**Background**

An artist paints series of the same picture with an ordinary flat brush. The brush must follow straight strokes, yet every movement must stay in the artist's hands. We need a hand-cranked gantry that carries the brush over a flat picture in three straight directions at right angles. It works in a studio without electricity.

**Goals**

- Reach every point of a 400 x 300 mm picture.
- Lift the brush at least 15 mm clear, and keep it touching over the whole picture at one height setting.
- Along the picture: strokes at up to 100 mm/s, moved with one hand from anywhere across the machine without jamming.
- Across the picture: place the brush within 1 mm, with at least 10 N of push.
- Turning effort: at most 0.5 N·m across the picture and 0.3 N·m for lifting.
- The brush can be left at any position in all three directions.
- The picture comes out and goes back within 2 mm of its old place.

**Constraints**

- Brush: flat, 19 mm wide, 215 mm long, wooden handle 13 x 8 mm. It weighs up to 0.1 kg wet and presses with up to 3 N.
- Picture surface 750 to 1,000 mm above a floor that may be 10 mm uneven.
- Floor space at most 900 x 800 mm, including everything that moves.
- Mass at most 30 kg, so that two people can carry it.
- It must not tip under a 50 N sideways push at the top of the frame.
- Indoors, with wet water-based paint, wiped down with a damp cloth.
- One machine a year. Cost matters moderately: a middle-priced one-off.

## Design

## What the brush asks of the machine

The forces are small: 3 N at the bristles and 0.1 kg of wet brush. Hands bring the larger ones. A 50 N push at 900 mm tries to tip the stand, and 0.5 N·m on a crank can drive whatever it moves hard into an end stop.

The three directions need different things. Along the picture the brush must sweep. Across it the brush must be placed finely and stay. Up and down, a short lift must hold at any height.

## Three axes, three ways to move

| Axis | Chosen | Alternative | Why it loses |
|---|---|---|---|
| Along, 450 mm | Bridge pushed by hand on a ball guide | Plain slide, 90 mm long | At friction 0.2 it jams when pushed more than 90 / (2 × 0.2) = 225 mm from the guide; the far bar is 515 mm away |
| Across, 310 mm | Tr18 x 4 screw and handwheel | Belt at 40 mm per turn | 1 mm is 9° of the wheel instead of 90°, and the belt does not hold itself |
| Lift, 20 mm | Rack and 20-tooth pinion, module 1 | Eccentric with 10 mm throw | On a 12 mm shaft with a 2 mm wall it sweeps 2 × (10 + 18) = 56 mm, the full width of the lift's body |

The screw makes the crossing slow: 310 / 4 = 78 turns from end to end. I accept that, because the long strokes run the other way.

## A bridge that cannot wedge

One miniature rail does all the guiding. It sits on the inner face of the near side bar, under the bridge base and away from dripping paint. Its two blocks stand 48 mm apart. If someone pushes the far end block of the locked bridge with 100 N, each guide block sees 100 × 487 / 48 = 1.01 kN, against the 4 kN it bears.

A second rail at the far side would bind if the bars were not parallel. A track roller carries that end instead and is free across its bar. A keeper hooks under the bar against lifting, with 1 mm of side room and 0.5 mm below. A thumbscrew on the near bar locks the bridge, and two rubber-ringed buffers end its travel.

## Keeping the crank's force inside the screw

Without friction, 0.5 N·m gives 2π × 0.5 / 0.004 = 785 N of thrust. At each end the nut meets a collar on the screw itself, so this force closes within the screw and reaches no block or bearing ball. In normal work a two-row 3201 at the far end takes the thrust. The near 6201 floats by 0.5 mm each way.

The head rides in acetal shoes on two 12 x 20 mm bars. One shoe guides. Two sprung pads of 22 N in the other keep it against its bar: 44 N × 28 mm = 1.2 N·m, while the brush's drag makes 3 N × 125 mm = 0.4 N·m.

At friction 0.2 the pads, which load both bars, and the head's 19 N weight drag (2 × 44 + 19) × 0.2 = 21 N. With the 10 N push, the thread needs 31 N × 8 mm × 0.24 = 0.06 N·m. A greased O-ring adds drag, so that the wheel stays where it is left.

## Lifting and holding the brush

Two 10 mm pins, one of them the rack, slide in bronze bushes 32 mm apart, so the arm cannot turn. The lifted parts weigh about 6 N, or 7 N with a fully wet brush. A bronze pad with 45 N behind it drags 45 × 0.12 × 2 = 11 N. The overhanging arm tilts the pins with 0.5 N·m in bushes 48 mm apart, which adds 2 × 10 N × 0.12 = 2 N of friction. Raising takes (7 + 11 + 2) N × 10 mm = 0.2 N·m.

The post is set once, on a stop in its slot. The lift then takes the tip from 18 mm above the sheet to 2 mm of bristle bend.

## Bed and stand

A 3 mm plate stands on four posts and eight jack screws. A cloth and a clear acrylic sheet lie on it. Two flush pins, one in a hole and one in a slot, locate the sheet.

Steel is too heavy: the legs, foot bars and end plates weigh about 11 kg in aluminium and would weigh 33 kg in steel. Each foot bar has its two pads in one line and could rock about it, so a stretcher ties the legs together at 200 mm.

## Pieces, materials and processes

With one machine a year no piece can repay a mould or die. Everything starts from bar, sheet, rod or wire, and most of it is screwed together.

| Pieces | Material | Process and what it asks |
|---|---|---|
| Legs, foot bars, stretcher, end plates, bed bars, bridge base | Aluminium 6061-T6, black anodised | Sawn from stock; notches are 0.3 to 1 mm wider than the bar |
| Side bars, top bars | 6061-T6, black anodised | Drawn bar for the side bars; top bars milled all round to slide on |
| End blocks, guide bracket, keeper, carriage, nut block, upright, yoke, arm, fork, pillow blocks | 6061-T6, anodised; pillow blocks left bare | Milled; related bores cut in one set-up |
| Bearing housings, buffer sleeves | 6061-T6, black anodised | Turned |
| Bed plate; sheet | Aluminium 5052-H32; acrylic | Laser cut |
| Round rails, bed posts, collars, lift shaft and sleeve, lift pin, small wheel and handle, handwheel washer | Stainless steel 303 | Turned |
| Rack; post | Stainless steel 303 | Turned and ground; teeth, flats and slot cut |
| Shoes; pads | Acetal | Milled; turned |
| Pinion, brake screw, lock screw | Brass C360 | Turned; pinion hobbed |
| Bushes, brake pad | Phosphor bronze | Turned |
| Springs for the pads and the brake | Spring steel | Coiled from wire |

The ball guide, roller, lead screw with nut, bearings, handwheel, revolving handle, levelling feet and brush are bought. There are no cables or hoses.

## Putting it together and getting back in

1. Join the legs with the stretcher, then add the foot bars and feet.
2. Build the end plates, round rails and bed as one frame, and bolt it to the legs.
3. Build the bridge on its screw, with both side bars attached, and lower it into the end plates.
4. Fit four corner screws, then the lift, arm, post and brush.

For service, with the lift taken off, the same four screws release the bridge with its guide and bars.

## Check against the brief

| Target | Verdict |
|---|---|
| Picture 400 x 300 mm | Met: 450 x 310 mm |
| Lift 15 mm clear | Met: 18 mm |
| Touching everywhere | To be tested. The near bar sags 0.4 mm, the bed bars 0.6 mm, the plate 0.3 mm and the brush's push adds 0.2 mm: 1.5 mm against 2 mm of bristle bend. The plate's flatness is unknown; the jack screws must bring it within the other 0.5 mm |
| 100 mm/s, no jamming | To be tested; no gearing limits the speed, and at friction 0.01 the ball guide jams only beyond 48 / (2 × 0.01) = 2,400 mm |
| Placing within 1 mm | To be tested. Play in the nut (0.14) and the lift pins (0.24 and 0.18) adds up to 0.56 mm; the screw's lead error, which its supplier must state, and the give of the bristles come on top and may take 0.44 mm. There is no scale, so the artist counts turns of the wheel |
| 10 N push at 0.5 N·m | To be tested: the thread needs 0.06 N·m, the O-ring's drag is not known |
| Lift at 0.3 N·m | To be tested: 0.2 N·m worked out |
| Stays where left | Along: thumbscrew, which needs 3 / 0.2 = 15 N of grip against the brush's drag. Across: the screw locks itself, its slope of 4 / (π × 16) = 0.08 being less than the friction of 0.15. Lift: to be tested, 11 N of drag against 7 N |
| Picture back within 2 mm | Met: 1.2 mm at the worst corner |
| Brush | Met: the fork takes handles up to 11 mm thick |
| Surface height | Met: 879 mm |
| Floor 10 mm uneven | Met: the feet can be screwed in by 14 mm |
| Floor space 900 x 800 mm | Met: 804 x 707 mm with handles |
| 30 kg | Met: stand 10.3, frame and bed 10.2, bridge 3.9, head and arm 1.9, together about 26 kg; the first estimate was 23 kg |
| 50 N without tipping | Met: 258 N × 330 / 950 = 90 N at the handwheel, about 85 N with the head at the near end |
| Wet paint | Not met yet. Most pieces are anodised aluminium or stainless steel and the guide is sealed, but the bearings, springs, spring pins, key, support ring, rail screws and levelling feet are plain steel, and the lead screw is open to splashes. Those parts must be changed to stainless steel, and the screw needs a cover, which isn't in the model yet |
| Cost | Not costed; prices for machining and bought parts have to be asked before release |

Weak spots, of which I accept only the first:

- The crossing takes 78 turns.
- A hand leaning with 50 N on the middle of one bed bar bows it by 2 mm, the whole bristle bend. The bar must become thicker: 15 mm instead of 10 would bow by 0.6 mm.
- The lift brake has little in reserve if its pin is heavily oiled. It needs a stiffer spring; 0.3 N·m at the wheel leaves room for 10 N more drag.

## A finger between head and end block

With up to 785 N behind it, the head must not close on a finger. Collars 27 mm shorter would let it come within 1 mm of the near end block, and the nut's flange just as close to the screws of the far bearing housing. The near collar is therefore 54.5 mm long and the far one 34 mm. The head stops 28 mm from the near block, and the nut's screw heads stop 25.8 mm from those of the housing; a finger needs 25 mm.

This room sets the width of bridge and frame: 30 mm less would leave 310 − 30 = 280 mm of crossing, too little for the picture. The collars themselves stand 2 to 3 mm above the thread, and the nut can still nip skin on that step. This hazard stays open until a guard over both collars is drawn.

design.py (build123d, millimetres) builds the pieces and their assembly, and ends with product, the parts list, where each made piece names the folder of its shop programs. Its other words: bodies: what moves as one, the first standing still; joins: how the copies of a body hold; joints: a tree, each at 0 in the pose drawn; after: joints that move first; holds_by: the pair that keeps a setting, or hand, or load; stops: copies that meet at the end of a range; couples: gears, screws, belts and cables; springs: their two ends; order: each copy with the way it comes from, and how far; show: about six seconds of the product at work; comes_out: pulls right out; carries: the load of its use; yearly: how many are made in a year; spec: the ratings, loads, sizes and flows of such a product; drives: what moves each axis; tools: tool points with their payload. Part 1 of 3:

FILE: design.py
"""Hand-cranked Cartesian painting gantry: a bridge pushed along X, a head cranked along Y, a brush lifted in Z."""

import functools
import math

from build123d import *


# ---------------------------------------------------------------- standards
PX, NX, PY, NY, PZ, NZ = (1, 0, 0), (-1, 0, 0), (0, 1, 0), (0, -1, 0), (0, 0, 1), (0, 0, -1)
SIDES = (-1, 1)
PITCH = {3: 0.5, 4: 0.7, 5: 0.8, 6: 1, 8: 1.25, 10: 1.5}
TAP_DRILL = {3: 2.5, 4: 3.3, 5: 4.2, 6: 5, 8: 6.8, 10: 8.5}
CLEARANCE = {3: 3.4, 4: 4.5, 5: 5.5, 6: 6.6, 8: 9}
CAP_HEAD = {3: (5.5, 2.5), 4: (7, 3), 5: (8.5, 4), 6: (10, 5), 8: (13, 6)}  # ISO 4762: head, key
WASHER = (6.4, 12, 1.6)  # ISO 7089 M6: bore, outside, thickness
HEXAGON = {5: (8, 4.7), 10: (16, 8.4), 12: (18, 10.8)}  # ISO 4032: across flats, height
CBORE_D, CBORE_DEPTH = 8, 4.5  # takes an M4 cap head
SINK = 2.24  # ISO 10642 head, in diameters
LEAD_IN = 0.5
REAM_STOCK, REAM_ROOM = 0.2, 1.5  # the drill is smaller than the reamer, and goes deeper in a blind hole
SLIP = 0.03  # comes off the shaft of a running or slip fit
HOUSED = 0.1  # a milled part in its notch
STOCK_ROOM = {20: 0.3, 40: 0.6, 100: 1}  # the same for bar that keeps its stock width: tolerance of EN 754 and EN 755, and the coats
SLIDE = 0.2  # play of an acetal shoe on a milled bar
DOWEL_D, DOWEL_L, DOWEL_SUNK, DOWEL_ROOM = 4, 10, 5, 6  # ISO 2338, shut in between two blind holes
EYE_D = 9.5  # goes over an M5 cap head

# ---------------------------------------------------------------- frame
TOP = 900  # height of the frame
FRAME_L, FRAME_W = 770, 565
PLATE_H, PLATE_T = 80, 10
BAR, BAR_Y = 20, 262.5
BAR_END = FRAME_L / 2 - PLATE_T / 2
BED_BAR_W, BED_BAR_T, BED_BAR_Y, BED_BAR_DROP = 40, 10, 197.5, 52
NOTCH_Y = 167.5
RAIL_D, RAIL_DROP = 14, 59
RAIL_L = FRAME_L - 2 * PLATE_T
SPIGOT_D, SPIGOT_L, SPIGOT_SEAT = 10, 3, 3.5
RAIL_THREAD = 11
CORNER_THREAD, BED_BAR_THREAD = 12, 8
LEG_BOLTS = [(s * 30, -drop) for s in SIDES for drop in (13, 63)]

# ---------------------------------------------------------------- stand
LEG_W, LEG_T, LEG_TONGUE = 100, 16, 5
LEG_X = FRAME_L / 2 + LEG_TONGUE
FOOT_L, FOOT_W, FOOT_T, FOOT_Z = 700, 25, 25, 35
FOOT_Y, FOOT_BOLT_Y, FOOT_THREAD = 330, 30, 20  # it takes 85 N at the handwheel to lift two feet
PAD_D, PAD_H, STUD_L = 40, 12, 40  # levelling foot
GROOVE = 2  # depth to which leg and stretcher are housed
LEG_L = TOP - (FOOT_Z + FOOT_T - GROOVE)
STRETCHER_H, STRETCHER_T, STRETCHER_Z, STRETCHER_BOLT, STRETCHER_THREAD = 40, 10, 200, 11, 13
STRETCHER_L = 2 * (LEG_X - LEG_T + GROOVE)

# ---------------------------------------------------------------- bed
BED_X0, BED_X1, BED_W, BED_T, BED_CORNER = -160, 345, 450, 3, 5
BED_POST_D, BED_POST_H, BED_POST_THREAD = 12, 25, 8.5
BED_POST_X, BED_POST_OUT, JACK_X = (-25, 231), 12.5, (-138, -115, 86, 136)
BED_POSTS = [(x, s * (BED_BAR_Y + BED_POST_OUT)) for x in BED_POST_X for s in SIDES]
JACKS = [(x, s * (BED_BAR_Y + BED_POST_OUT)) for x in JACK_X for s in SIDES]
JACK_L, JACK_HEAD = 30, 3.5
BED_Z = TOP - BED_BAR_DROP + BED_POST_H
CLOTH_T, SHEET_T, SHEET_X1 = 1, 2, 320
SHEET_TOP = BED_Z + BED_T + CLOTH_T + SHEET_T
SHEET_PINS = [(BED_X0 + 10, s * 150) for s in SIDES]  # register pins, flush with the sheet
SHEET_PIN_SEAT = DOWEL_D - 0.02  # reamed small: the press alone holds an m6 pin in the thin plate
SHEET_HOLE, SHEET_SLOT, CLOTH_X0 = 4.3, 7, BED_X0 + 15
# The cloth's hem on the end plate: y, x and height of its middle, half width, half height
HEM = [(-209, 379, 26.5, 2.5, 2), (-170, 378, 32, 7, 5), (-129, 378, 35, 9, 6), (-90, 379, 33, 10, 6), (-55, 381, 31, 11, 6),
       (-25, 380, 30, 9, 5), (5, 377, 30, 7, 4), (40, 378, 33, 9, 5), (83, 378, 34, 9, 7), (120, 373, 34, 9, 8),
       (160, 364, 33, 6, 9), (190, 363, 26, 4, 6), (220, 363, 18, 2.5, 2.5)]

# ---------------------------------------------------------------- bridge (x from its middle)
BRIDGE_X, X_TRAVEL = -66.5, (-210, 240)
BRIDGE_W, BRIDGE_TOP = 90, TOP + 80
BASE_W, BASE_T, BASE_GROOVE, BASE_GAP = 95, 9, 1, 2
BASE_Z = TOP + BASE_GAP
BLOCK_T, BLOCK_IN = 14, 217
BLOCK_Y = BLOCK_IN + BLOCK_T / 2
BLOCK_Z = BASE_Z + BASE_T - BASE_GROOVE
KEEPER_SCREW_X, BLOCK_THREAD = (-38, 38), 13
BLOCK_SCREW_X = (0, *KEEPER_SCREW_X)
BLOCK_DOWEL_X, BLOCK_DOWEL_L, BLOCK_DOWEL_ROOM = (-24, 24), 20, 7  # through bracket, base and end blocks: they set Y square to X
TOP_BAR_W, TOP_BAR_H, LAP, LAP_THREAD = 12, 20, 10, 8.5
TOP_BAR_X = (BRIDGE_W - TOP_BAR_W) / 2
KEEPER_T, KEEPER_WEB, KEEPER_LIP, KEEPER_GAP, KEEPER_REACH, HOOK_L = 6, 7.5, 6, 0.5, 16, 24
LOCK_M, LOCK_X, LOCK_L, LOCK_HEAD_D, LOCK_HEAD_H = 6, -36, 17, 20, 10  # on top of the base, behind the handwheel

# ---------------------------------------------------------------- the bridge's guide, on the inner face of the near bar
GUIDE_W, GUIDE_H, GUIDE_PITCH, GUIDE_HOLE, GUIDE_CBORE = 9, 6.5, 20, 3.5, (6, 3.5)  # MGN9 rail
SLIDER_L, SLIDER_W, SLIDER_H, SLIDER_UNDER, SLIDER_HOLES, SLIDER_THREAD = 39.9, 20, 10, 2, (16, 15), 3  # MGN9H block
SLIDER_X = (-24, 24)  # 100 N at the far end of a locked bridge puts 1.01 kN on each block, which bears 4 kN
GUIDE_L, GUIDE_X = X_TRAVEL[1] - X_TRAVEL[0] + BRIDGE_W, BRIDGE_X + sum(X_TRAVEL) / 2
GUIDE_HOLES = [(k + 0.5) * GUIDE_PITCH - GUIDE_L / 2 for k in range(GUIDE_L // GUIDE_PITCH)]
GUIDE_SEAT, GUIDE_SEAT_R, GUIDE_THREAD = 0.5, 3, 8.5
BRACKET_H, BRACKET_W, BRACKET_WEB = 21, 27.5, 9.5
GUIDE_Y, GUIDE_Z = BAR / 2 - BAR_Y - GUIDE_SEAT, BASE_Z - BRACKET_H / 2
BRACKET_Y = GUIDE_Y + SLIDER_H
ROLLER_D, ROLLER_W, ROLLER_SIDE, ROLLER_M, ROLLER_STUD = 13, 9, 0.5, 5, 13  # CF5 track roller: it carries the far end, and is free across its bar
ROLLER_X, ROLLER_NOTCH, ROLLER_NOTCH_R, ROLLER_THREAD = -12, 20, 4.5, 14.5
ROLLER_SHANK, ROLLER_BORE = 5.5, 6  # the CF5 stud is plain behind its head, and sits there in an H7 bore
ROLLER_SEAT = BAR_Y - ROLLER_W / 2 - ROLLER_SIDE
X_STOP_M, X_STOP_THREAD, X_STOP_DROP, BUFFER_D, BUFFER_L = 4, 12, 13.5, 10, 15
BUFFER_RING, BUFFER_GROOVE_W, BUFFER_AT = (7, 2.5), 3.2, 11.5  # O-ring: bore and cord
X_STOPS = [BRIDGE_X + end + s * (BRIDGE_W / 2 + BUFFER_RING[0] / 2 + BUFFER_RING[1]) for end, s in zip(X_TRAVEL, SIDES)]

# ---------------------------------------------------------------- lead screw and handwheel
SCREW_Z = TOP + 50
SCREW_D, LEAD, THREAD_DEPTH, FLANK = 18, 4, 2.25, 15  # ISO 2904 Tr18 x 4
THREAD_GAP = 1.4  # width at the root, in screw and nut: 0.14 of backlash
NUT_BORE, NUT_MOUTH = SCREW_D - LEAD, 2
BIG_BEARING = (12, 32, 10)  # 6201: the near one, whose outer ring is free along the axis
THRUST_BEARING = (12, 32, 15.9)  # 3201, two rows in angular contact: the far one, with both rings clamped
JOURNAL_D = BIG_BEARING[0]
HOUSING_D, HOUSING_LIP, HOUSING_EYE, HOUSING_RECESS, HOUSING_SCREW_X = 54, 2, 28, 1, 21.5
HOUSING_H = BIG_BEARING[2] + HOUSING_LIP
NEAR_SEAT = -BLOCK_IN - BLOCK_T + HOUSING_RECESS  # y of the housings' backs
FAR_RECESS = 2  # the far housing lies deeper, so that 25 stay open between its screw heads and the nut's
FAR_SEAT = BLOCK_IN + FAR_RECESS
BLOCK_EYE, FLOAT_D, END_FLOAT, NIP = 27, 33, 0.5, 0.3  # the far housing bears on its outer ring, and stands NIP off the block
FLOAT_DEPTH = HOUSING_RECESS + 2 * END_FLOAT
THRUST_Y = FAR_SEAT - BIG_BEARING[2]
THRUST_DEPTH = THRUST_Y + THRUST_BEARING[2] - BLOCK_IN
Y_STOP = 175  # at each end the nut meets a collar on the screw, so that no bearing or joint of the bridge takes the crank's thrust, and 25 stay open for a finger
THREAD_FROM, THREAD_TO, LOCK_THREAD, SCREW_END = -185, Y_STOP, 222, 241
COLLAR_NOSE = (17, 1)  # bears on the inner ring alone
THRUST_COLLAR_D, THRUST_COLLAR_L = 22, THRUST_Y - Y_STOP
DRAG_BORE, COLLAR_PLAY, DRAG_Y, DRAG_RING, DRAG_GROOVE = 24, 0.5, -223, (20.5, 2), (20.6, 2.7)  # O-ring and its groove, packed with silicone grease
STOP_COLLAR_Y, COLLAR_PIN_Y, COLLAR_PIN_L = NEAR_SEAT + END_FLOAT, (THREAD_FROM - Y_STOP) / 2, 22
WHEEL_SEAT, WHEEL_SEAT_D, WHEEL_SEAT_L, END_THREAD = -267, 10, 22, 10
SUPPORT_RING = (WHEEL_SEAT_D, 16, 1.2)  # DIN 988 S, hardened: the hub bears on this and not on the shaft's narrow shoulder
KEY, KEY_L, KEY_SUNK, KEY_FROM, KEYWAY_TOP = 3, 12, 1.8, 1.5, 6.4  # DIN 6885 3 x 3
WHEEL_D, WHEEL_TURNED = 100, 231
BEAD_R, BEAD_Z, RIM_BORE, RIM_BACK = 6.5, -9, 67, 3  # z runs toward the bridge
RIM_FRONT = BEAD_Z - BEAD_R
HUB_D, HUB_FRONT, HUB_BACK, HUB_NECK_D, HUB_NECK = 34, -5, 23, 28, 11
HUB_RECESS_D, HUB_RECESS, END_WASHER = 15, 5, (CLEARANCE[4], 14, 2.5)
SPOKE_W, SPOKE_FRONT, WINDOW_IN, WINDOW_CORNER = 20, -1, 17.5, 5.5
DISH = [(23.5, SPOKE_FRONT), (33, -6), (37.5, -11.5, -9), (42.5, RIM_FRONT, -5.5)]  # radius, z and curve of the front, from spoke to rim
CRANK_R, BOSS_D, BOSS_TAPER, BOSS_THREAD = 37.5, 16, 8, 12
SPINDLE_D, SPINDLE_L, SPINDLE_STUD, COLLAR_D, COLLAR_H, COLLAR_FLATS = 6, 33, 10, 11, 5, 9
GRIP_GAP, GRIP_BORE = 0.2, 35
GRIP_BASE_D, GRIP_NECK, GRIP_BELLY, GRIP_TIP = 11.5, (4.6, 11), (7.25, 27), (2, 46)  # radius and height

# ---------------------------------------------------------------- head (x and y from its middle)
HEAD_Y = -55
CARRIAGE_L, CARRIAGE_T, SHOE_SOLE = 56, 14, 2
CARRIAGE_Z = BRIDGE_TOP + SHOE_SOLE
DECK = CARRIAGE_Z + CARRIAGE_T
NUT_BLOCK_W, NUT_BLOCK_L, NUT_BLOCK_UNDER = 54, 42, 17
NUT_BLOCK_SCREWS = [(i * 21.5, j * 14) for i in SIDES for j in SIDES]
CHANNEL_W, CHANNEL_DEPTH = 15, 11  # room for the lift pins
NUT_D, NUT_L, FLANGE_D, FLANGE_T, NUT_FLOAT = 26, 40, 46, 5, 0.5  # the nut finds the screw's line before its screws are tightened
NUT_FACE = HEAD_Y + NUT_BLOCK_L / 2
Y_TRAVEL = (-Y_STOP - (NUT_FACE + FLANGE_T - NUT_L), Y_STOP - (NUT_FACE + FLANGE_T))
NUT_SCREWS = [(i * 16.5, j * 8) for i in SIDES for j in SIDES]
HEAD_SHOE_SCREW_Y, HEAD_SHOE_SCREW_Z, HEAD_SHOE_LIP, HEAD_SHOE_REACH = 6, 19, 3.5, 5
GIB_GAP, GIB_PADS = 0.5, [(s * 15, 15) for s in SIDES]  # y and z of two sprung pads, which hold the head to the bar on the brush's side
GIB_PAD_D, GIB_PAD_L, GIB_BORE = 6, 10, 6.2
GIB_WIRE, GIB_FITTED, GIB_FREE, GIB_COILS = 0.8, 10, 14, 6  # 22 N each: they hold 1.2 N m of yaw, and the brush's drag makes 0.4
M4_THREAD = 9
PILLOW_T, PILLOW_W, PILLOW_H, PILLOW_FOOT, PILLOW_SCREW_Y, PILLOW_LIP, PILLOW_EYE = 10, 32, 56, 10, 22, 1.5, 19
PILLOW_X = (BRIDGE_W - PILLOW_T) / 2
PILLOW_DOWEL_Y = 12  # the dowels set the pinion's distance from the rack
SMALL_BEARING = (12, 21, 5)  # 6801
PILLOW_SEAT_D = SMALL_BEARING[1] - 0.02  # N7; lip and shaft shoulder locate the bearing
SHAFT_H = 40
UPRIGHT_W, UPRIGHT_H = 32, 54.5
TENON_W, TENON_H, TENON_SCREW_X = 12, 12, 10
SHAFT_D, SHAFT_COLLAR_D, SHAFT_HOLE, END_PLAY = SMALL_BEARING[0], 14, 15, 0.2
SHAFT_SHOULDER = BRIDGE_W / 2 - PILLOW_LIP - SMALL_BEARING[2]
SHAFT_FROM, SHAFT_TO = -98, 44
LIFT_WHEEL_D, LIFT_WHEEL_T, LIFT_HUB_D, LIFT_HUB_L, LIFT_FLAT, LIFT_FLAT_L = 50, 10, 25, 16, 5, 8
LIFT_SET_AT = LIFT_WHEEL_T + LIFT_HUB_L / 2
LIFT_CRANK_R, LIFT_TURNED, LIFT_HANDLE_D, LIFT_HANDLE_L, LIFT_STUD = 19, 18, 13, 20, 9

LIFT = 20
MODULE, TEETH, BACKLASH, PRESSURE = 1, 20, 0.1, 20
PITCH_R, RACK_PITCH = MODULE * TEETH / 2, math.pi * MODULE
PINION_W, PINION_HUB_D, PINION_HUB_L, CROSS_PIN_D, CROSS_PIN_L = 8, 17, 7, 3, 16
PINION_TO = PINION_W / 2 + PINION_HUB_L
CROSS_PIN_X = PINION_TO - PINION_HUB_L / 2
PINION_BORE, PINION_BORE_L = 23, UPRIGHT_W / 2 + PINION_TO + 1  # from the small wheel's side
DRIFT_D, DRIFT_DEPTH = 5, 43  # the spring pin is driven in from above, and out into the end of this hole
PIN_D, PIN_HOLE, PIN_HEAD_D, PIN_HEAD_H, PIN_SEAT = 10, 11, 12, 3, 3
RACK_Y, PIN_Y = -(PITCH_R + PIN_D / 2 - MODULE), 18
RACK_GAPS = range(-9, 3)  # counted from the shaft's height
BUSH_D, BUSH_L, BUSH_BOND = 13, 6, 0.1  # room for retaining compound, which cures with pins and yoke in place
BRAKE_Z = 27  # pad and mesh lie between the lower and the upper bushes
YOKE_T, YOKE_GAP = 10, 0.5
YOKE_Z = DECK + UPRIGHT_H + YOKE_GAP
PIN_L = LIFT + UPRIGHT_H + YOKE_GAP + PIN_SEAT
DEPTH_SCREWS = [(s * 11, -21) for s in SIDES]
BRAKE_M, BRAKE_L, BRAKE_HEAD_D, BRAKE_HEAD_H, BRAKE_BORE, BRAKE_BORE_L = 10, 10, 13, 6, 6.1, 13
BRAKE_PAD_D, BRAKE_PAD_L = 6, 4
SPRING_D, SPRING_WIRE, SPRING_FITTED, SPRING_FREE, SPRING_COILS = 5.8, 1, 10, 12.5, 5  # 45 N: pad and bushes drag 11 N when oiled, and the arm weighs 6 N

# ---------------------------------------------------------------- arm, post and brush
ARM_W, ARM_H, ARM_SCREW_X, ARM_HOLE, ARM_HOLE_RIM = 28, 20, 11, 3, 1.5
ARM_Z = YOKE_Z + YOKE_T
REACH, ARM_NOSE = 100, 10.5
POST_D, POST_L, POST_Z = 15, 156, TOP + 85
POST_FLAT, POST_FLAT_FROM, POST_SEAT = 6.5, 32, 5.5
POST_SCREW_Z = (5, 15)
POST_HOLE_D, POST_HOLE_Z, POST_CENTRE = 3, (142, 148), (4, 3.5)
FORK_W, FORK_T, FORK_H, FORK_DROP = 20, 9, 58, 27
FORK_SCREW_Z = (40, 53)
FORK_HOLES, FORK_HOLE_D, FORK_HOLE_DEPTH = [(8.5, -FORK_W / 2, z) for z in (36, 47)], 2.5, 4
CHEEK_L, CHEEK_H, CHEEK_GAP = 22, 28, 11
CHEEK_X, CHEEK_Z = (21.5, 29.5), (4.5, 14, 23.5)
BRUSH_X, BRUSH_GAP = sum(CHEEK_X) / 2, 18
BRUSH_Z = SHEET_TOP + BRUSH_GAP
BRISTLE_L, FERRULE_L, HANDLE_L, HANDLE_W, HANDLE_T = 32, 25, 158, 13, 8
BRUSH_PRESS = 2  # with the post on its stop, the lift takes the brush from 18 over the sheet until its bristles bend by this
POST_TRAVEL = (-BRUSH_GAP - BRUSH_PRESS, ARM_Z - (POST_Z - FORK_DROP + FORK_H))
POST_STOP_Z, POST_STOP_L, POST_STOP_IN = ARM_H / 2, 8, 2  # a set screw in the arm stands in a closed slot of the post
POST_SLOT_W, POST_SLOT_DEPTH = 4.2, 2.5
POST_SLOT = (FORK_H - FORK_DROP + 5, ARM_Z + POST_STOP_Z - POST_Z - POST_TRAVEL[0] + 2)  # its upper end meets the M4 screw

UP, DOWN = (Align.CENTER, Align.CENTER, Align.MIN), (Align.CENTER, Align.CENTER, Align.MAX)


# ================================================================ features
def block(xs, ys, zs, mode=Mode.ADD):
    with Locations((min(xs), min(ys), min(zs))):
        Box(abs(xs[1] - xs[0]), abs(ys[1] - ys[0]), abs(zs[1] - zs[0]), align=Align.MIN, mode=mode)


def about(size, middle=0):
    return middle - size / 2, middle + size / 2


def housing_for(width, middle=0):
    """The span of a notch that takes bar at its stock width."""
    return about(width + STOCK_ROOM[width], middle)


def mouths(places, out):
    """Places on a face that looks along out."""
    return Locations(*[Plane(place, z_dir=out) for place in places])


def drilled(places, out, d, depth):
    with mouths(places, out):
        Cylinder(d / 2, depth, align=DOWN, mode=Mode.SUBTRACT)


def tapped(places, out, m, depth):
    """A blind thread; the drill goes three pitches deeper."""
    drilled(places, out, m, depth)
    drilled(places, out, TAP_DRILL[m], depth + 3 * PITCH[m])


def counterbored(places, out, depth):
    drilled(places, out, CLEARANCE[4], depth)
    drilled(places, out, CBORE_D, CBORE_DEPTH)


def coned(places, out, d, rim):
    with mouths(places, out):
        Cone(d / 2, d / 2 + rim, rim, align=DOWN, mode=Mode.SUBTRACT)


def seat(places, out, d, depth, rim=LEAD_IN):
    """An H7 bore with its lead-in."""
    drilled(places, out, d, depth)
    coned(places, out, d, rim)


def reamed(places, out, d, depth):
    """A blind dowel hole."""
    seat(places, out, d, depth, 0.3)
    drilled(places, out, d - REAM_STOCK, depth + REAM_ROOM)


def countersunk(places, out, m, depth):
    drilled(places, out, CLEARANCE[m], depth)
    coned(places, out, CLEARANCE[m], (SINK * m - CLEARANCE[m]) / 2)


def turned(profile, mode=Mode.ADD):
    """Revolves (radius, z) about Z; a third number reaches that point by an arc of this radius."""
    with BuildSketch(Plane.XZ) as section:
        with BuildLine():
            for a, b in zip(profile, profile[1:] + profile[:1]):
                RadiusArc(a[:2], b[:2], b[2]) if len(b) > 2 else Line(a[:2], b)
        make_face()
    revolve(section.sketch, Axis.Z, mode=mode)


def grooved(d, span):
    low, high = span
    turned([(d / 2, low), (2 * d, low), (2 * d, high), (d / 2, high)], Mode.SUBTRACT)


def stud(m, length):
    """Outline of a thread that hangs from a shoulder at z = 0, from its tip."""
    pitch = PITCH[m]
    neck = m / 2 - 0.7 * pitch
    return [(neck, -length), (m / 2, -length + 0.7 * pitch), (m / 2, -2 * pitch), (neck, -2 * pitch), (neck, 0)]


def leads(start, length):
    return Locations(*[(0, 0, start + z) for z in range(0, length, LEAD)])


def thread_gap(root, crest, width):
    """One right-hand turn of the gap of a trapezoidal thread, from z = 0; width is that at its root."""
    wide, steps = width + 2 * abs(crest - root) * math.tan(math.radians(FLANK)), 24
    corners = [(root, -width / 2), (crest, -wide / 2), (crest, wide / 2), (root, width / 2)]
    with BuildPart() as gap:
        for k in range(steps + 1):
            with BuildSketch(Plane(Pos(0, 0, LEAD * k / steps) * Rot(0, 0, 360 * k / steps) * Plane.XZ.location)):
                Polygon(*(corners if root < crest else corners[::-1]), align=None)
        loft()
    return gap.part


# ================================================================ stand
def make_foot_bar():
    with BuildPart() as bar:
        Box(FOOT_W, FOOT_L, FOOT_T, align=UP)
        block(about(FOOT_W), housing_for(LEG_W), (FOOT_T - GROOVE, FOOT_T), Mode.SUBTRACT)
        drilled([(0, s * FOOT_BOLT_Y, FOOT_T) for s in SIDES], PZ, CLEARANCE[8], FOOT_T)
        drilled([(0, s * FOOT_Y, FOOT_T) for s in SIDES], PZ, 10, FOOT_T)
    return bar.part


def make_leg():
    """Origin: middle of the top outer edge. The end plate stands on the shoulder of the rebate."""
    level = STRETCHER_Z - TOP
    with BuildPart() as leg:
        block((-LEG_T, 0), about(LEG_W), (-LEG_L, 0))
        block((-LEG_T, -LEG_TONGUE), about(LEG_W), (-PLATE_H, 0), Mode.SUBTRACT)
        block((-LEG_T, GROOVE - LEG_T), about(LEG_W), housing_for(STRETCHER_H, level), Mode.SUBTRACT)
        drilled([(0, y, z) for y, z in LEG_BOLTS], PX, CLEARANCE[6], LEG_T)
        drilled([(0, 0, level + s * STRETCHER_BOLT) for s in SIDES], PX, CLEARANCE[5], LEG_T)
        tapped([(-LEG_T / 2, s * FOOT_BOLT_Y, -LEG_L) for s in SIDES], NZ, 8, FOOT_THREAD)
    return leg.part


def make_stretcher():
    with BuildPart() as bar:
        Box(STRETCHER_L, STRETCHER_T, STRETCHER_H)
        for end in SIDES:
            tapped([(end * STRETCHER_L / 2, 0, s * STRETCHER_BOLT) for s in SIDES], (end, 0, 0), 5, STRETCHER_THREAD)
    return bar.part


# ================================================================ frame and bed
def make_end_plate():
    """Origin: middle of the top outer edge."""
    across, middle = (-PLATE_T, 0), -PLATE_T / 2
    with BuildPart() as plate:
        block(across, about(FRAME_W), (-PLATE_H, 0))
        for s in SIDES:
            block(across, housing_for(BAR, s * BAR_Y), (-BAR, 0), Mode.SUBTRACT)
            block(across, housing_for(BED_BAR_W, s * BED_BAR_Y), (-PLATE_H, -BED_BAR_DROP), Mode.SUBTRACT)
            block(across, (s * NOTCH_Y, s * BED_BAR_Y), (-PLATE_H, -BED_BAR_DROP - BED_BAR_T), Mode.SUBTRACT)
        tapped([(middle, s * BAR_Y, -BAR) for s in SIDES], PZ, 5, CORNER_THREAD)
        tapped([(middle, s * BED_BAR_Y, -BED_BAR_DROP) for s in SIDES], NZ, 4, BED_BAR_THREAD)
        rails = [(-PLATE_T, s * BAR_Y, -RAIL_DROP) for s in SIDES]
        seat(rails, NX, SPIGOT_D, SPIGOT_SEAT)
        drilled(rails, NX, CLEARANCE[4], PLATE_T)
        drilled([(0, y, z) for y, z in LEG_BOLTS], PX, 6, PLATE_T)
    return plate.part


def make_side_bar():
    """The track of the bridge's roller. Origin: middle of its top."""
    with BuildPart() as bar:
        Box(FRAME_L, BAR, BAR, align=DOWN)
        drilled([(s * BAR_END, 0, 0) for s in SIDES], PZ, CLEARANCE[5], BAR)
    return bar.part


GUIDE_SEAT_SIZE = (GUIDE_L + 2 * GUIDE_SEAT_R, GUIDE_W + HOUSED)
GUIDE_THREADS = [(GUIDE_X + x, BAR / 2 - GUIDE_SEAT, GUIDE_Z - TOP) for x in GUIDE_HOLES]
STOP_THREADS = [(x, BAR / 2, -X_STOP_DROP) for x in X_STOPS]


def make_guide_bar():
    """The near side bar. Its inner face, +y, takes the guide rail and the buffers."""
    with BuildPart() as bar:
        add(make_side_bar())
        with BuildSketch(Plane((GUIDE_X, BAR / 2, GUIDE_Z - TOP), x_dir=PX, z_dir=PY)):
            RectangleRounded(*GUIDE_SEAT_SIZE, GUIDE_SEAT_R)
        extrude(amount=-GUIDE_SEAT, mode=Mode.SUBTRACT)
        tapped(GUIDE_THREADS, PY, 3, GUIDE_THREAD)
        tapped(STOP_THREADS, PY, X_STOP_M, X_STOP_THREAD)
    return bar.part


def make_buffer_sleeve():
    """Carries the rubber ring that ends the bridge's travel."""
    with BuildPart() as sleeve:
        Cylinder(BUFFER_D / 2, BUFFER_L, align=UP)
        grooved(BUFFER_RING[0], about(BUFFER_GROOVE_W, BUFFER_AT))
        drilled([(0, 0, 0)], NZ, CLEARANCE[X_STOP_M], BUFFER_L)
    return sleeve.part


def make_bed_bar():
    """As it lies on the near side; the far one is turned over."""
    with BuildPart() as bar:
        Box(FRAME_L, BED_BAR_W, BED_BAR_T, align=DOWN)
        drilled([(s * BAR_END, 0, 0) for s in SIDES], PZ, CLEARANCE[4], BED_BAR_T)
        drilled([(x, -BED_POST_OUT, 0) for x in BED_POST_X], PZ, CLEARANCE[5], BED_BAR_T)
        drilled([(x, -BED_POST_OUT, 0) for x in JACK_X], PZ, 5, BED_BAR_T)
    return bar.part


def rail_end():
    r, spigot, end = RAIL_D / 2, (SPIGOT_D - SLIP) / 2, RAIL_L / 2
    return [(spigot - LEAD_IN, end + SPIGOT_L), (spigot, end + SPIGOT_L - LEAD_IN), (spigot, end), (r, end)]


def make_side_rail():
    tip = RAIL_L / 2 + SPIGOT_L
    with BuildPart() as rail:
        turned([(0, tip), *rail_end(), *[(r, -z) for r, z in rail_end()[::-1]], (0, -tip)])
        for s in SIDES:
            tapped([(0, 0, s * tip)], (0, 0, s), 4, RAIL_THREAD)
    return rail.part


def make_bed_post():
    with BuildPart() as post:
        Cylinder(BED_POST_D / 2, BED_POST_H, align=UP)
        chamfer(post.edges().filter_by(GeomType.CIRCLE), LEAD_IN)
        tapped([(0, 0, 0)], NZ, 5, BED_POST_THREAD)
        tapped([(0, 0, BED_POST_H)], PZ, 3, BED_POST_THREAD)
    return post.part


def make_bed_plate():
    with BuildPart() as plate:
        with BuildSketch(), Locations(((BED_X0 + BED_X1) / 2, 0)):
            RectangleRounded(BED_X1 - BED_X0, BED_W, BED_CORNER)
        extrude(amount=BED_T)
        countersunk([(x, y, BED_T) for x, y in BED_POSTS], PZ, 3, BED_T)
        drilled([(x, y, BED_T) for x, y in SHEET_PINS], PZ, SHEET_PIN_SEAT, BED_T)
    return plate.part


def make_painting_sheet():
    """A hole and a slot go over the register pins."""
    with BuildPart() as sheet:
        with BuildSketch():
            with Locations(((BED_X0 + SHEET_X1) / 2, 0)):
                RectangleRounded(SHEET_X1 - BED_X0, BED_W, BED_CORNER)
            with Locations(SHEET_PINS[0]):
                Circle(SHEET_HOLE / 2, mode=Mode.SUBTRACT)
            with Locations(SHEET_PINS[1]):
                SlotOverall(SHEET_SLOT, SHEET_HOLE, rotation=90, mode=Mode.SUBTRACT)
        extrude(amount=SHEET_T)
    return sheet.part


def make_cloth():
    """It lies flat under the sheet, and its rolled hem rides up onto the end plate."""
    rises, rolls = [], []
    for y, x, z, wide, high in HEM:
        across = Plane((0, y, 0), x_dir=PX, z_dir=NY)
        with BuildSketch(across) as rise:
            Polygon((BED_X1 - 4, 0.2), (x - 8, z - 2), (x, z - 0.5), (x, z + 0.5), (x - 8.6, z - 1.1), (BED_X1 - 5, 0.8), align=None)
        with BuildSketch(across) as roll, Locations((x, z)):
            Ellipse(wide, high)
        rises.append(rise.sketch)
        rolls.append(roll.sketch)
    with BuildPart() as cloth:
        block((CLOTH_X0, BED_X1), about(BED_W), (0, CLOTH_T))
        loft(rises, ruled=True)
        loft(rolls)
    return cloth.part


# ================================================================ bridge
def base_holes(xs, z):
    return [(x, s * BLOCK_Y, z) for s in SIDES for x in xs]


ROLLER_AT = (ROLLER_X, ROLLER_SEAT, TOP + ROLLER_D / 2 - BASE_Z)


def make_bridge_base():
    across, floor = (BRIDGE_W / 2 - BASE_W, BRIDGE_W / 2), BASE_T - BASE_GROOVE
    with BuildPart() as base:
        block(across, about(FRAME_W), (0, BASE_T))
        for s in SIDES:
            block(across, about(BLOCK_T + HOUSED, s * BLOCK_Y), (floor, BASE_T), Mode.SUBTRACT)
        with BuildSketch(), Locations((ROLLER_X, FRAME_W / 2)):
            RectangleRounded(ROLLER_NOTCH, FRAME_W - 2 * ROLLER_SEAT, ROLLER_NOTCH_R)
        extrude(amount=BASE_T, mode=Mode.SUBTRACT)
        tapped([ROLLER_AT], PY, ROLLER_M, ROLLER_THREAD)
        seat([ROLLER_AT], PY, ROLLER_M, ROLLER_BORE, 0.3)
        drilled(base_holes(BLOCK_SCREW_X, floor), PZ, CLEARANCE[5], floor)
        seat(base_holes(BLOCK_DOWEL_X, floor), PZ, DOWEL_D, floor, 0.3)
        drilled([(LOCK_X, -BAR_Y, BASE_T)], PZ, LOCK_M, BASE_T)
    return base.part


def slider_threads():
    return [(i * SLIDER_HOLES[0] / 2, j * SLIDER_HOLES[1] / 2) for j in SIDES for i in SIDES]


def bracket_holes(xs):
    return [(x, -BLOCK_Y - BRACKET_Y, 0) for x in xs]


BRACKET_BOLTS = [(middle + x, 0, z - BRACKET_H / 2) for middle in SLIDER_X for x, z in slider_threads()]


def make_guide_bracket():
    """Joins the two guide blocks to the base. Origin: middle of the top edge of the face that they bear on."""
    with BuildPart() as bracket:
        block(about(BRIDGE_W), (0, BRACKET_W), (-KEEPER_T, 0))
        block(about(BRIDGE_W), (0, BRACKET_WEB), (-BRACKET_H, 0))
        drilled(bracket_holes(KEEPER_SCREW_X), PZ, CLEARANCE[5], KEEPER_T)
        drilled(bracket_holes([0]), PZ, EYE_D, KEEPER_T)
        seat(bracket_holes(BLOCK_DOWEL_X), PZ, DOWEL_D, KEEPER_T, 0.3)
        drilled(BRACKET_BOLTS, NY, CLEARANCE[3], BRACKET_W)
    return bracket.part


KEEPER_FACE = BAR_Y - BAR / 2 - 2 * KEEPER_GAP - BLOCK_Y
KEEPER_HOOK = -BASE_GAP - BAR - KEEPER_GAP


def make_keeper():
    """Hooks under the far bar without touching it. Origin: on its top, under the middle of the far block."""
    bottom = KEEPER_HOOK - KEEPER_LIP
    with BuildPart() as keeper:
        block(about(BRIDGE_W), (-BLOCK_T / 2, KEEPER_FACE), (-KEEPER_T, 0))
        block(about(HOOK_L), (KEEPER_FACE - KEEPER_WEB, KEEPER_FACE), (bottom, 0))
        block(about(HOOK_L), (KEEPER_FACE, KEEPER_FACE + KEEPER_REACH), (bottom, KEEPER_HOOK))
        drilled([(x, 0, 0) for x in KEEPER_SCREW_X], PZ, CLEARANCE[5], KEEPER_T)
        drilled([(x, 0, 0) for x in BLOCK_DOWEL_X], PZ, CLEARANCE[4], KEEPER_T)
        drilled([(0, 0, 0)], PZ, EYE_D, KEEPER_T)
    return keeper.part


def knob(d, h):
    return [(d / 2 - LEAD_IN, 0), (d / 2, LEAD_IN), (d / 2, h - LEAD_IN), (d / 2 - LEAD_IN, h)]


def make_lock_screw():
    """Knurled thumbscrew whose brass tip holds the bridge on the near bar."""
    with BuildPart() as screw:
        turned([(0, -LOCK_L), *stud(LOCK_M, LOCK_L), *knob(LOCK_HEAD_D, LOCK_HEAD_H), (0, LOCK_HEAD_H)])
    return screw.part


BLOCK_SPAN = (BLOCK_Z - SCREW_Z, BRIDGE_TOP - SCREW_Z)


def end_block():
    """Origin: on the screw's axis. The housing goes on the -y face."""
    low, high = BLOCK_SPAN
    front = -BLOCK_T / 2
    with BuildPart() as end:
        block(about(BRIDGE_W), about(BLOCK_T), BLOCK_SPAN)
        for s in SIDES:
            block(about(TOP_BAR_W, s * TOP_BAR_X), about(BLOCK_T), (high - LAP, high), Mode.SUBTRACT)
        tapped([(s * TOP_BAR_X, 0, high - LAP) for s in SIDES], PZ, 4, LAP_THREAD)
        tapped([(x, 0, low) for x in BLOCK_SCREW_X], NZ, 5, BLOCK_THREAD)
        reamed([(x, 0, low) for x in BLOCK_DOWEL_X], NZ, DOWEL_D, BLOCK_DOWEL_ROOM)
        drilled([(0, front, 0)], NY, HOUSING_D, HOUSING_RECESS)
        drilled([(s * HOUSING_SCREW_X, front, 0) for s in SIDES], NY, 4, BLOCK_T)
    return end.part


def make_near_block():
    """It leaves the near bearing room to float; the drag ring runs in its bore."""
    with BuildPart() as end:
        add(end_block())
        seat([(0, BLOCK_T / 2, 0)], PY, DRAG_BORE, BLOCK_T)
        drilled([(0, -BLOCK_T / 2, 0)], NY, FLOAT_D, FLOAT_DEPTH)
    return end.part


def make_far_block():
    """The housing clamps the thrust bearing against the step in its eye."""
    front = [(0, -BLOCK_T / 2, 0)]
    with BuildPart() as end:
        add(end_block())
        drilled(front, NY, HOUSING_D, FAR_RECESS + NIP)
        drilled(front, NY, FLOAT_D, THRUST_DEPTH)
        drilled(front, NY, BLOCK_EYE, BLOCK_T)
    return end.part


def make_top_bar():
    """The head's slideway, milled on all sides and half-lapped into the end blocks."""
    with BuildPart() as bar:
        Box(TOP_BAR_W, 2 * (BLOCK_IN + BLOCK_T), TOP_BAR_H, align=DOWN)
        for s in SIDES:
            block(about(TOP_BAR_W), about(BLOCK_T, s * BLOCK_Y), (-TOP_BAR_H, -LAP), Mode.SUBTRACT)
        counterbored([(0, s * BLOCK_Y, 0) for s in SIDES], PZ, LAP)
    return bar.part


def make_bearing_housing():
    """Takes a 6201 or 3201 bearing from behind."""
    with BuildPart() as housing:
        Cylinder((HOUSING_D - 2 * SLIP) / 2, HOUSING_H, align=UP)
        chamfer(housing.edges().filter_by(GeomType.CIRCLE), 0.3)
        seat([(0, 0, 0)], NZ, BIG_BEARING[1], BIG_BEARING[2])
        drilled([(0, 0, 0)], NZ, HOUSING_EYE, HOUSING_H)
        drilled([(s * HOUSING_SCREW_X, 0, 0) for s in SIDES], NZ, CLEARANCE[4], HOUSING_H)
    return housing.part


# ================================================================ lead screw and handwheel
SCREW_TIP = WHEEL_SEAT - WHEEL_SEAT_L
WHEEL_SHOULDER = WHEEL_SEAT + SUPPORT_RING[2]
KEY_AT = WHEEL_SEAT - KEY_FROM - KEY_L / 2


def make_lead_screw():
    """Bought rolled, with its ends machined. Along z, with the middle of the bridge at 0 and the wheel toward -z."""
    length, wheel, journal = 6 * LEAD, (WHEEL_SEAT_D - SLIP / 2) / 2, JOURNAL_D / 2
    neck, neck_end = journal - 0.05, NEAR_SEAT - HOUSING_H  # the near bearing slides over the neck, and is pressed onto its k5 journal
    gap = thread_gap(SCREW_D / 2 - THREAD_DEPTH, SCREW_D / 2 + 0.2, THREAD_GAP)
    with BuildPart() as threads:
        Cylinder(SCREW_D / 2, length, rotation=(0, 0, 40), align=UP)
        with leads(-LEAD, length + 2 * LEAD):
            add(gap, mode=Mode.SUBTRACT)
    with BuildPart() as screw:
        turned([(0, SCREW_TIP), (wheel - LEAD_IN, SCREW_TIP), (wheel, SCREW_TIP + LEAD_IN), (wheel, WHEEL_SHOULDER), (neck, WHEEL_SHOULDER),
                (neck, neck_end), (journal, neck_end + 1), (journal, THREAD_FROM), (0, THREAD_FROM)])
        turned([(0, SCREW_END), (journal - LEAD_IN, SCREW_END), (journal, SCREW_END - LEAD_IN), (journal, THREAD_TO), (0, THREAD_TO)])
        with BuildSketch(Plane((WHEEL_SEAT_D / 2 - KEY_SUNK, 0, KEY_AT), x_dir=PZ, z_dir=PX)):
            SlotOverall(KEY_L, KEY)
        extrude(amount=KEY, mode=Mode.SUBTRACT)
        tapped([(0, 0, SCREW_TIP)], NZ, 4, END_THREAD)
        with Locations(*[(0, 0, z) for z in range(THREAD_FROM, THREAD_TO, length)]):
            add(threads.part)
        drilled([(0, SCREW_D, COLLAR_PIN_Y)], PY, CROSS_PIN_D, 2 * SCREW_D)  # drilled through the stop collar at assembly
    return screw.part


NUT_START = (THREAD_FROM - NUT_FACE + LEAD / 2 + LEAD * WHEEL_TURNED / 360) % LEAD  # where its gap crosses +x


def make_lead_nut():
    """Bought with the screw. Origin: on the face of the flange that bears on the nut block."""
    bore, body, nose = NUT_BORE / 2, NUT_D / 2, FLANGE_T - NUT_L
    gap = thread_gap(SCREW_D / 2 + 0.25, bore - 0.1, THREAD_GAP)
    with BuildPart() as nut:
        turned([(bore, nose + NUT_MOUTH), (bore + NUT_MOUTH, nose), (body - LEAD_IN, nose), (body, nose + LEAD_IN), (body, 0), (FLANGE_D / 2, 0),
                (FLANGE_D / 2, FLANGE_T), (bore + NUT_MOUTH, FLANGE_T), (bore, FLANGE_T - NUT_MOUTH)])
        for s in SIDES:
            block(about(FLANGE_D), (s * NUT_BLOCK_UNDER, s * FLANGE_D), (0, FLANGE_T), Mode.SUBTRACT)
        drilled([(x, y, FLANGE_T) for x, y in NUT_SCREWS], PZ, CLEARANCE[4], FLANGE_T)
        with leads(NUT_START - NUT_L, NUT_L + 3 * LEAD):
            add(gap, mode=Mode.SUBTRACT)
    return nut.part


def collar_outline(d, length):
    """From the nose that bears on an inner ring, at z = 0, to the face that stops the nut."""
    nose, high = COLLAR_NOSE
    return [(nose / 2, 0), (nose / 2, high), (d / 2 - LEAD_IN, high), (d / 2, high + LEAD_IN), (d / 2, length)]


STOP_COLLAR_D, STOP_COLLAR_L, STOP_COLLAR_CUP = DRAG_BORE - COLLAR_PLAY, -Y_STOP - STOP_COLLAR_Y, -Y_STOP - THREAD_FROM
STOP_COLLAR_GROOVE, STOP_COLLAR_PIN = about(DRAG_GROOVE[1], DRAG_Y - STOP_COLLAR_Y), COLLAR_PIN_Y - STOP_COLLAR_Y


def make_stop_collar():
    """Pinned over the near end of the thread: it stops the nut, carries the drag ring and backs the near bearing."""
    with BuildPart() as collar:
        turned([(0, 0), *collar_outline(STOP_COLLAR_D, STOP_COLLAR_L), (0, STOP_COLLAR_L)])
        grooved(DRAG_GROOVE[0], STOP_COLLAR_GROOVE)
        drilled([(0, 0, 0)], NZ, JOURNAL_D + HOUSED, STOP_COLLAR_L)
        drilled([(0, 0, STOP_COLLAR_L)], PZ, SCREW_D + HOUSED, STOP_COLLAR_CUP)
        drilled([(0, STOP_COLLAR_D / 2, STOP_COLLAR_PIN)], PY, CROSS_PIN_D, STOP_COLLAR_D)
    return collar.part


def make_thrust_collar():
    """Gives the thrust bearing a full shoulder at the far end of the thread, and stops the nut there."""
    with BuildPart() as collar:
        turned([(0, 0), *collar_outline(THRUST_COLLAR_D, THRUST_COLLAR_L), (0, THRUST_COLLAR_L)])
        seat([(0, 0, THRUST_COLLAR_L)], PZ, JOURNAL_D, THRUST_COLLAR_L, 0.3)
    return collar.part


BEAD_X = WHEEL_D / 2 - BEAD_R
BEAD_END = (BEAD_X + BEAD_R * math.cos(math.radians(40)), BEAD_Z + BEAD_R * math.sin(math.radians(40)))
RIM_HEEL = (BEAD_END[0] - (RIM_BACK - BEAD_END[1]) * math.tan(math.radians(40)), RIM_BACK)


def wheel_back():
    """Outline from the hub's end, round the bead, to the rim's front."""
    neck, hub = HUB_NECK_D / 2, HUB_D / 2
    return [(neck - LEAD_IN, HUB_BACK), (neck, HUB_BACK - LEAD_IN), (neck, HUB_NECK), (hub, HUB_NECK), (hub, RIM_BACK), RIM_HEEL, BEAD_END,
            (WHEEL_D / 2, BEAD_Z, BEAD_R), (BEAD_X, RIM_FRONT, BEAD_R)]


def wheel_windows():
    with BuildSketch() as windows:
        Circle(RIM_BORE / 2)
        Circle(WINDOW_IN, mode=Mode.SUBTRACT)
        Rectangle(WHEEL_D, SPOKE_W, mode=Mode.SUBTRACT)
        fillet(windows.vertices(), WINDOW_CORNER)
    return windows.sketch


def boss_radius(z):
    return BOSS_D / 2 + (z - RIM_FRONT) * math.tan(math.radians(BOSS_TAPER))


def make_handwheel():
    """Bought: a cast, dished two-spoke wheel with a polished bead; the handle's boss is on +x."""
    clear, hub = WHEEL_D, HUB_D / 2
    with BuildPart() as dish:
        turned([(0, RIM_FRONT), (0, HUB_FRONT), (hub, HUB_FRONT), (hub, SPOKE_FRONT), *DISH])
        with Locations((CRANK_R, 0, RIM_FRONT)):
            Cone(BOSS_D / 2, boss_radius(0), -RIM_FRONT, align=UP, mode=Mode.SUBTRACT)
    with BuildPart() as wheel:
        turned([(0, HUB_BACK), *wheel_back(), (0, RIM_FRONT)])
        add(dish.part, mode=Mode.SUBTRACT)
        extrude(wheel_windows(), clear, both=True, mode=Mode.SUBTRACT)  # the spokes' edges are left square
        seat([(0, 0, HUB_FRONT)], NZ, HUB_RECESS_D, HUB_RECESS)
        seat([(0, 0, HUB_BACK)], PZ, WHEEL_SEAT_D, clear, 0.3)
        block((0, KEYWAY_TOP), about(KEY), (HUB_FRONT, HUB_BACK), Mode.SUBTRACT)
        tapped([(CRANK_R, 0, RIM_FRONT)], NZ, 6, BOSS_THREAD)
    return wheel.part


def make_wheel_washer():
    """Thick enough to span the wheel's bore and clamp it on its support ring."""
    bore, outside, thickness = END_WASHER
    with BuildPart() as washer:
        Cylinder(outside / 2, thickness, align=UP)
        drilled([(0, 0, 0)], NZ, bore, thickness)
    return washer.part


def spindle_outline():
    r, top = (SPINDLE_D - 2 * SLIP) / 2, COLLAR_H + SPINDLE_L
    return [(r - LEAD_IN, top), (r, top - LEAD_IN), (r, COLLAR_H), (COLLAR_D / 2, COLLAR_H)]


def make_grip_spindle():
    """The fixed part of the bought revolving handle."""
    with BuildPart() as spindle:
        turned([(0, -SPINDLE_STUD), *stud(6, SPINDLE_STUD), (COLLAR_D / 2, 0), *spindle_outline()[::-1], (0, COLLAR_H + SPINDLE_L)])
        for s in SIDES:
            block(about(COLLAR_D), (s * COLLAR_FLATS / 2, s * COLLAR_D), (0, COLLAR_H), Mode.SUBTRACT)
    return spindle.part


def grip_outline():
    """From the base to the tip: a hollow neck, a belly and a round end."""
    (neck, neck_z), (belly, belly_z), (tip, tip_z) = GRIP_NECK, GRIP_BELLY, GRIP_TIP
    waist = ((neck + belly) / 2, (neck_z + belly_z) / 2)
    bend = lambda run, rise: (run ** 2 + rise ** 2) / (2 * rise)
    swell = bend(waist[1] - neck_z, waist[0] - neck)
    return [(GRIP_BASE_D / 2, 0), (GRIP_BASE_D / 2, 3), (neck, neck_z, bend(neck_z - 3, GRIP_BASE_D / 2 - neck)), (*waist, swell),
            (belly, belly_z, -swell), (tip, tip_z, -bend(tip_z - belly_z, belly - tip)), (tip - 1.2, tip_z + 0.7, -1.5)]


def make_grip():
    with BuildPart() as grip:
        turned([(0, 0), *grip_outline(), (0, grip_outline()[-1][1])])
        seat([(0, 0, 0)], NZ, SPINDLE_D, GRIP_BORE)
    return grip.part


# ================================================================ head
NUT_BLOCK_TOP = CARRIAGE_Z - SCREW_Z
WAY_X = TOP_BAR_X - TOP_BAR_W / 2  # inner face of a top bar
GIB_DEPTH = NUT_BLOCK_W / 2 - (WAY_X - GIB_PAD_L - GIB_FITTED)
PILLOW_SCREWS = [(i * PILLOW_X, j * PILLOW_SCREW_Y) for i in SIDES for j in SIDES]
PILLOW_DOWELS = [(i * PILLOW_X, j * PILLOW_DOWEL_Y) for i in SIDES for j in SIDES]
CARRIAGE_BORES = [(RACK_Y, PIN_HOLE), (PIN_Y, PIN_HEAD_D + 1)]


def make_carriage():
    top = CARRIAGE_T
    with BuildPart() as plate:
        Box(BRIDGE_W, CARRIAGE_L, CARRIAGE_T, align=UP)
        with BuildSketch(), Locations((0, HOUSED / 2)):
            SlotCenterToCenter(UPRIGHT_W, TENON_W + HOUSED)
        extrude(amount=top, mode=Mode.SUBTRACT)
        for y, d in CARRIAGE_BORES:
            drilled([(0, y, top)], PZ, d, top)
        counterbored([(x, y, top) for x, y in NUT_BLOCK_SCREWS], PZ, top)
        drilled([(x, y, top) for x, y in PILLOW_SCREWS], PZ, 4, top)
        reamed([(x, y, top) for x, y in PILLOW_DOWELS], PZ, DOWEL_D, DOWEL_SUNK)
        counterbored([(s * TENON_SCREW_X, -CARRIAGE_L / 2, top / 2) for s in SIDES], NY, CARRIAGE_L / 2)
    return plate.part

def make_nut_block():
    """Origin: on the screw's axis."""
    back = NUT_BLOCK_L / 2
    with BuildPart() as body:
        block(about(NUT_BLOCK_W), about(NUT_BLOCK_L), (-NUT_BLOCK_UNDER, NUT_BLOCK_TOP))
        block(about(CHANNEL_W), about(NUT_BLOCK_L), (NUT_BLOCK_TOP - CHANNEL_DEPTH, NUT_BLOCK_TOP), Mode.SUBTRACT)
        seat([(0, back, 0)], PY, NUT_D + NUT_FLOAT, NUT_BLOCK_L)
        drilled([(-NUT_BLOCK_W / 2, y, z) for y, z in GIB_PADS], NX, GIB_BORE, GIB_DEPTH)
        tapped([(x, back, z) for x, z in NUT_SCREWS], PY, 4, M4_THREAD)
        tapped([(x, y, NUT_BLOCK_TOP) for x, y in NUT_BLOCK_SCREWS], PZ, 4, M4_THREAD)
        for side in SIDES:
            tapped([(side * NUT_BLOCK_W / 2, s * HEAD_SHOE_SCREW_Y, HEAD_SHOE_SCREW_Z) for s in SIDES], (side, 0, 0), 4, M4_THREAD)
    return body.part


HEAD_SHOE_WAY = (BRIDGE_TOP - TOP_BAR_H - SLIDE - SCREW_Z, BRIDGE_TOP - SCREW_Z)
HEAD_SHOE_RECESS, HEAD_SHOE_SUNK = 10, 0.5  # keeps the screw heads off the bar
GIB_FACE = WAY_X - GIB_GAP


def shoe_holes(x):
    return [(x, s * HEAD_SHOE_SCREW_Y, HEAD_SHOE_SCREW_Z) for s in SIDES]


def head_shoe(face):
    """Wraps the top, inner face and lower edge of a top bar. Origin: that of the nut block."""
    low, high = HEAD_SHOE_WAY
    inner, lip = NUT_BLOCK_W / 2, WAY_X + HEAD_SHOE_REACH
    with BuildPart() as shoe:
        with BuildSketch(Plane.XZ):
            Polygon((inner, low - HEAD_SHOE_LIP), (lip, low - HEAD_SHOE_LIP), (lip, low), (face, low), (face, high),
                    (BRIDGE_W / 2, high), (BRIDGE_W / 2, NUT_BLOCK_TOP), (inner, NUT_BLOCK_TOP), align=None)
        extrude(amount=CARRIAGE_L / 2, both=True)
        drilled(shoe_holes(face), PX, HEAD_SHOE_RECESS, HEAD_SHOE_SUNK)
        countersunk(shoe_holes(face - HEAD_SHOE_SUNK), PX, 4, face - inner)
    return shoe.part


def make_head_shoe():
    """On the brush's side: its web guides the head."""
    return head_shoe(WAY_X)


def make_gib_shoe():
    """Its web stands off the bar, and the sprung pads pass through it: they take up bow, tolerance and wear."""
    with BuildPart() as shoe:
        add(head_shoe(GIB_FACE))
        drilled([(GIB_FACE, y, z) for y, z in GIB_PADS], PX, GIB_BORE, GIB_FACE)
    return shoe.part


def make_gib_pad():
    with BuildPart() as pad:
        Cylinder(GIB_PAD_D / 2, GIB_PAD_L, align=UP)
        chamfer(pad.edges().filter_by(GeomType.CIRCLE).sort_by(Axis.Z)[0], LEAD_IN)
    return pad.part


def coil(wire, fitted):
    with BuildPart() as spring:
        Cylinder(SPRING_D / 2, fitted, align=UP)
        drilled([(0, 0, 0)], NZ, SPRING_D - 2 * wire, fitted)
    return spring.part


def make_gib_spring():
    return coil(GIB_WIRE, GIB_FITTED)


def make_pillow_block():
    """Takes a 6801 bearing from its -x side."""
    with BuildPart() as pillow:
        Box(PILLOW_T, CARRIAGE_L, PILLOW_FOOT, align=UP)
        Box(PILLOW_T, PILLOW_W, PILLOW_H, align=UP)
        seat([(-PILLOW_T / 2, 0, SHAFT_H)], NX, PILLOW_SEAT_D, PILLOW_T - PILLOW_LIP)
        seat([(PILLOW_T / 2, 0, SHAFT_H)], PX, PILLOW_EYE, PILLOW_T)
        drilled([(0, s * PILLOW_SCREW_Y, PILLOW_FOOT) for s in SIDES], PZ, CLEARANCE[4], PILLOW_FOOT)
        reamed([(0, s * PILLOW_DOWEL_Y, 0) for s in SIDES], NZ, DOWEL_D, DOWEL_ROOM)
    return pillow.part


def lift_bores(z):
    return [(0, y, z) for y in (RACK_Y, PIN_Y)]


def make_upright():
    """Guides the lift in a bush at each end of each pin, and houses the pinion."""
    with BuildPart() as body:
        Box(UPRIGHT_W, CARRIAGE_L, UPRIGHT_H, align=UP)
        Box(UPRIGHT_W, TENON_W, TENON_H, align=DOWN)
        drilled(lift_bores(0), NZ, PIN_HOLE, UPRIGHT_H)
        seat(lift_bores(0), NZ, BUSH_D, BUSH_L)
        seat(lift_bores(UPRIGHT_H), PZ, BUSH_D, BUSH_L)
        drilled([(-UPRIGHT_W / 2, 0, SHAFT_H)], NX, SHAFT_HOLE, UPRIGHT_W)
        drilled([(-UPRIGHT_W / 2, 0, SHAFT_H)], NX, PINION_BORE, PINION_BORE_L)
        drilled([(CROSS_PIN_X, 0, UPRIGHT_H)], PZ, DRIFT_D, DRIFT_DEPTH)
        drilled([(-UPRIGHT_W / 2, PIN_Y, BRAKE_Z)], NX, BRAKE_M, UPRIGHT_W / 2)
        drilled([(s * TENON_SCREW_X, -TENON_W / 2, -CARRIAGE_T / 2) for s in SIDES], NY, 4, TENON_W)
    return body.part


def bush_outline():
    r = (BUSH_D - BUSH_BOND) / 2
    return [(r - 0.3, BUSH_L), (r, BUSH_L - 1), (r, 0)]


def make_lift_bush():
    with BuildPart() as bush:
        turned([(0, BUSH_L), *bush_outline(), (0, 0)])
        seat([(0, 0, 0)], NZ, PIN_D, BUSH_L, 0.3)
        coned([(0, 0, BUSH_L)], PZ, PIN_D, 0.3)
    return bush.part


def shaft_outline():
    """From the wheel's end to the collar."""
    r = (SHAFT_D - SLIP / 2) / 2
    return [(r - LEAD_IN, SHAFT_FROM), (r, SHAFT_FROM + LEAD_IN), (r, PINION_TO), (SHAFT_COLLAR_D / 2, PINION_TO)]


def shaft_journal():
    r = SHAFT_D / 2
    return [(r - LEAD_IN, SHAFT_TO), (r, SHAFT_TO - LEAD_IN), (r, SHAFT_SHOULDER), (SHAFT_COLLAR_D / 2, SHAFT_SHOULDER)]


CROSS_HOLE = (math.sin(math.radians(LIFT_TURNED)), math.cos(math.radians(LIFT_TURNED)), 0)  # upright when the lift is down
CROSS_HOLE_AT = (CROSS_HOLE[0] * SHAFT_D / 2, CROSS_HOLE[1] * SHAFT_D / 2, CROSS_PIN_X)


def make_lift_shaft():
    """Along z, with the pinion's middle at 0; the flat for the wheel looks along +x."""
    with BuildPart() as shaft:
        turned([(0, SHAFT_FROM), *shaft_outline(), *shaft_journal()[::-1], (0, SHAFT_TO)])
        block((LIFT_FLAT, SHAFT_D), about(SHAFT_D), about(LIFT_FLAT_L, SHAFT_FROM + LIFT_SET_AT), Mode.SUBTRACT)
        drilled([CROSS_HOLE_AT], CROSS_HOLE, CROSS_PIN_D, SHAFT_D)
    return shaft.part


SLEEVE_L = SHAFT_SHOULDER - PINION_W / 2 - END_PLAY


def make_shaft_sleeve():
    with BuildPart() as sleeve:
        Cylinder(SHAFT_COLLAR_D / 2, SLEEVE_L, align=UP)
        drilled([(0, 0, 0)], NZ, SHAFT_D, SLEEVE_L)
    return sleeve.part
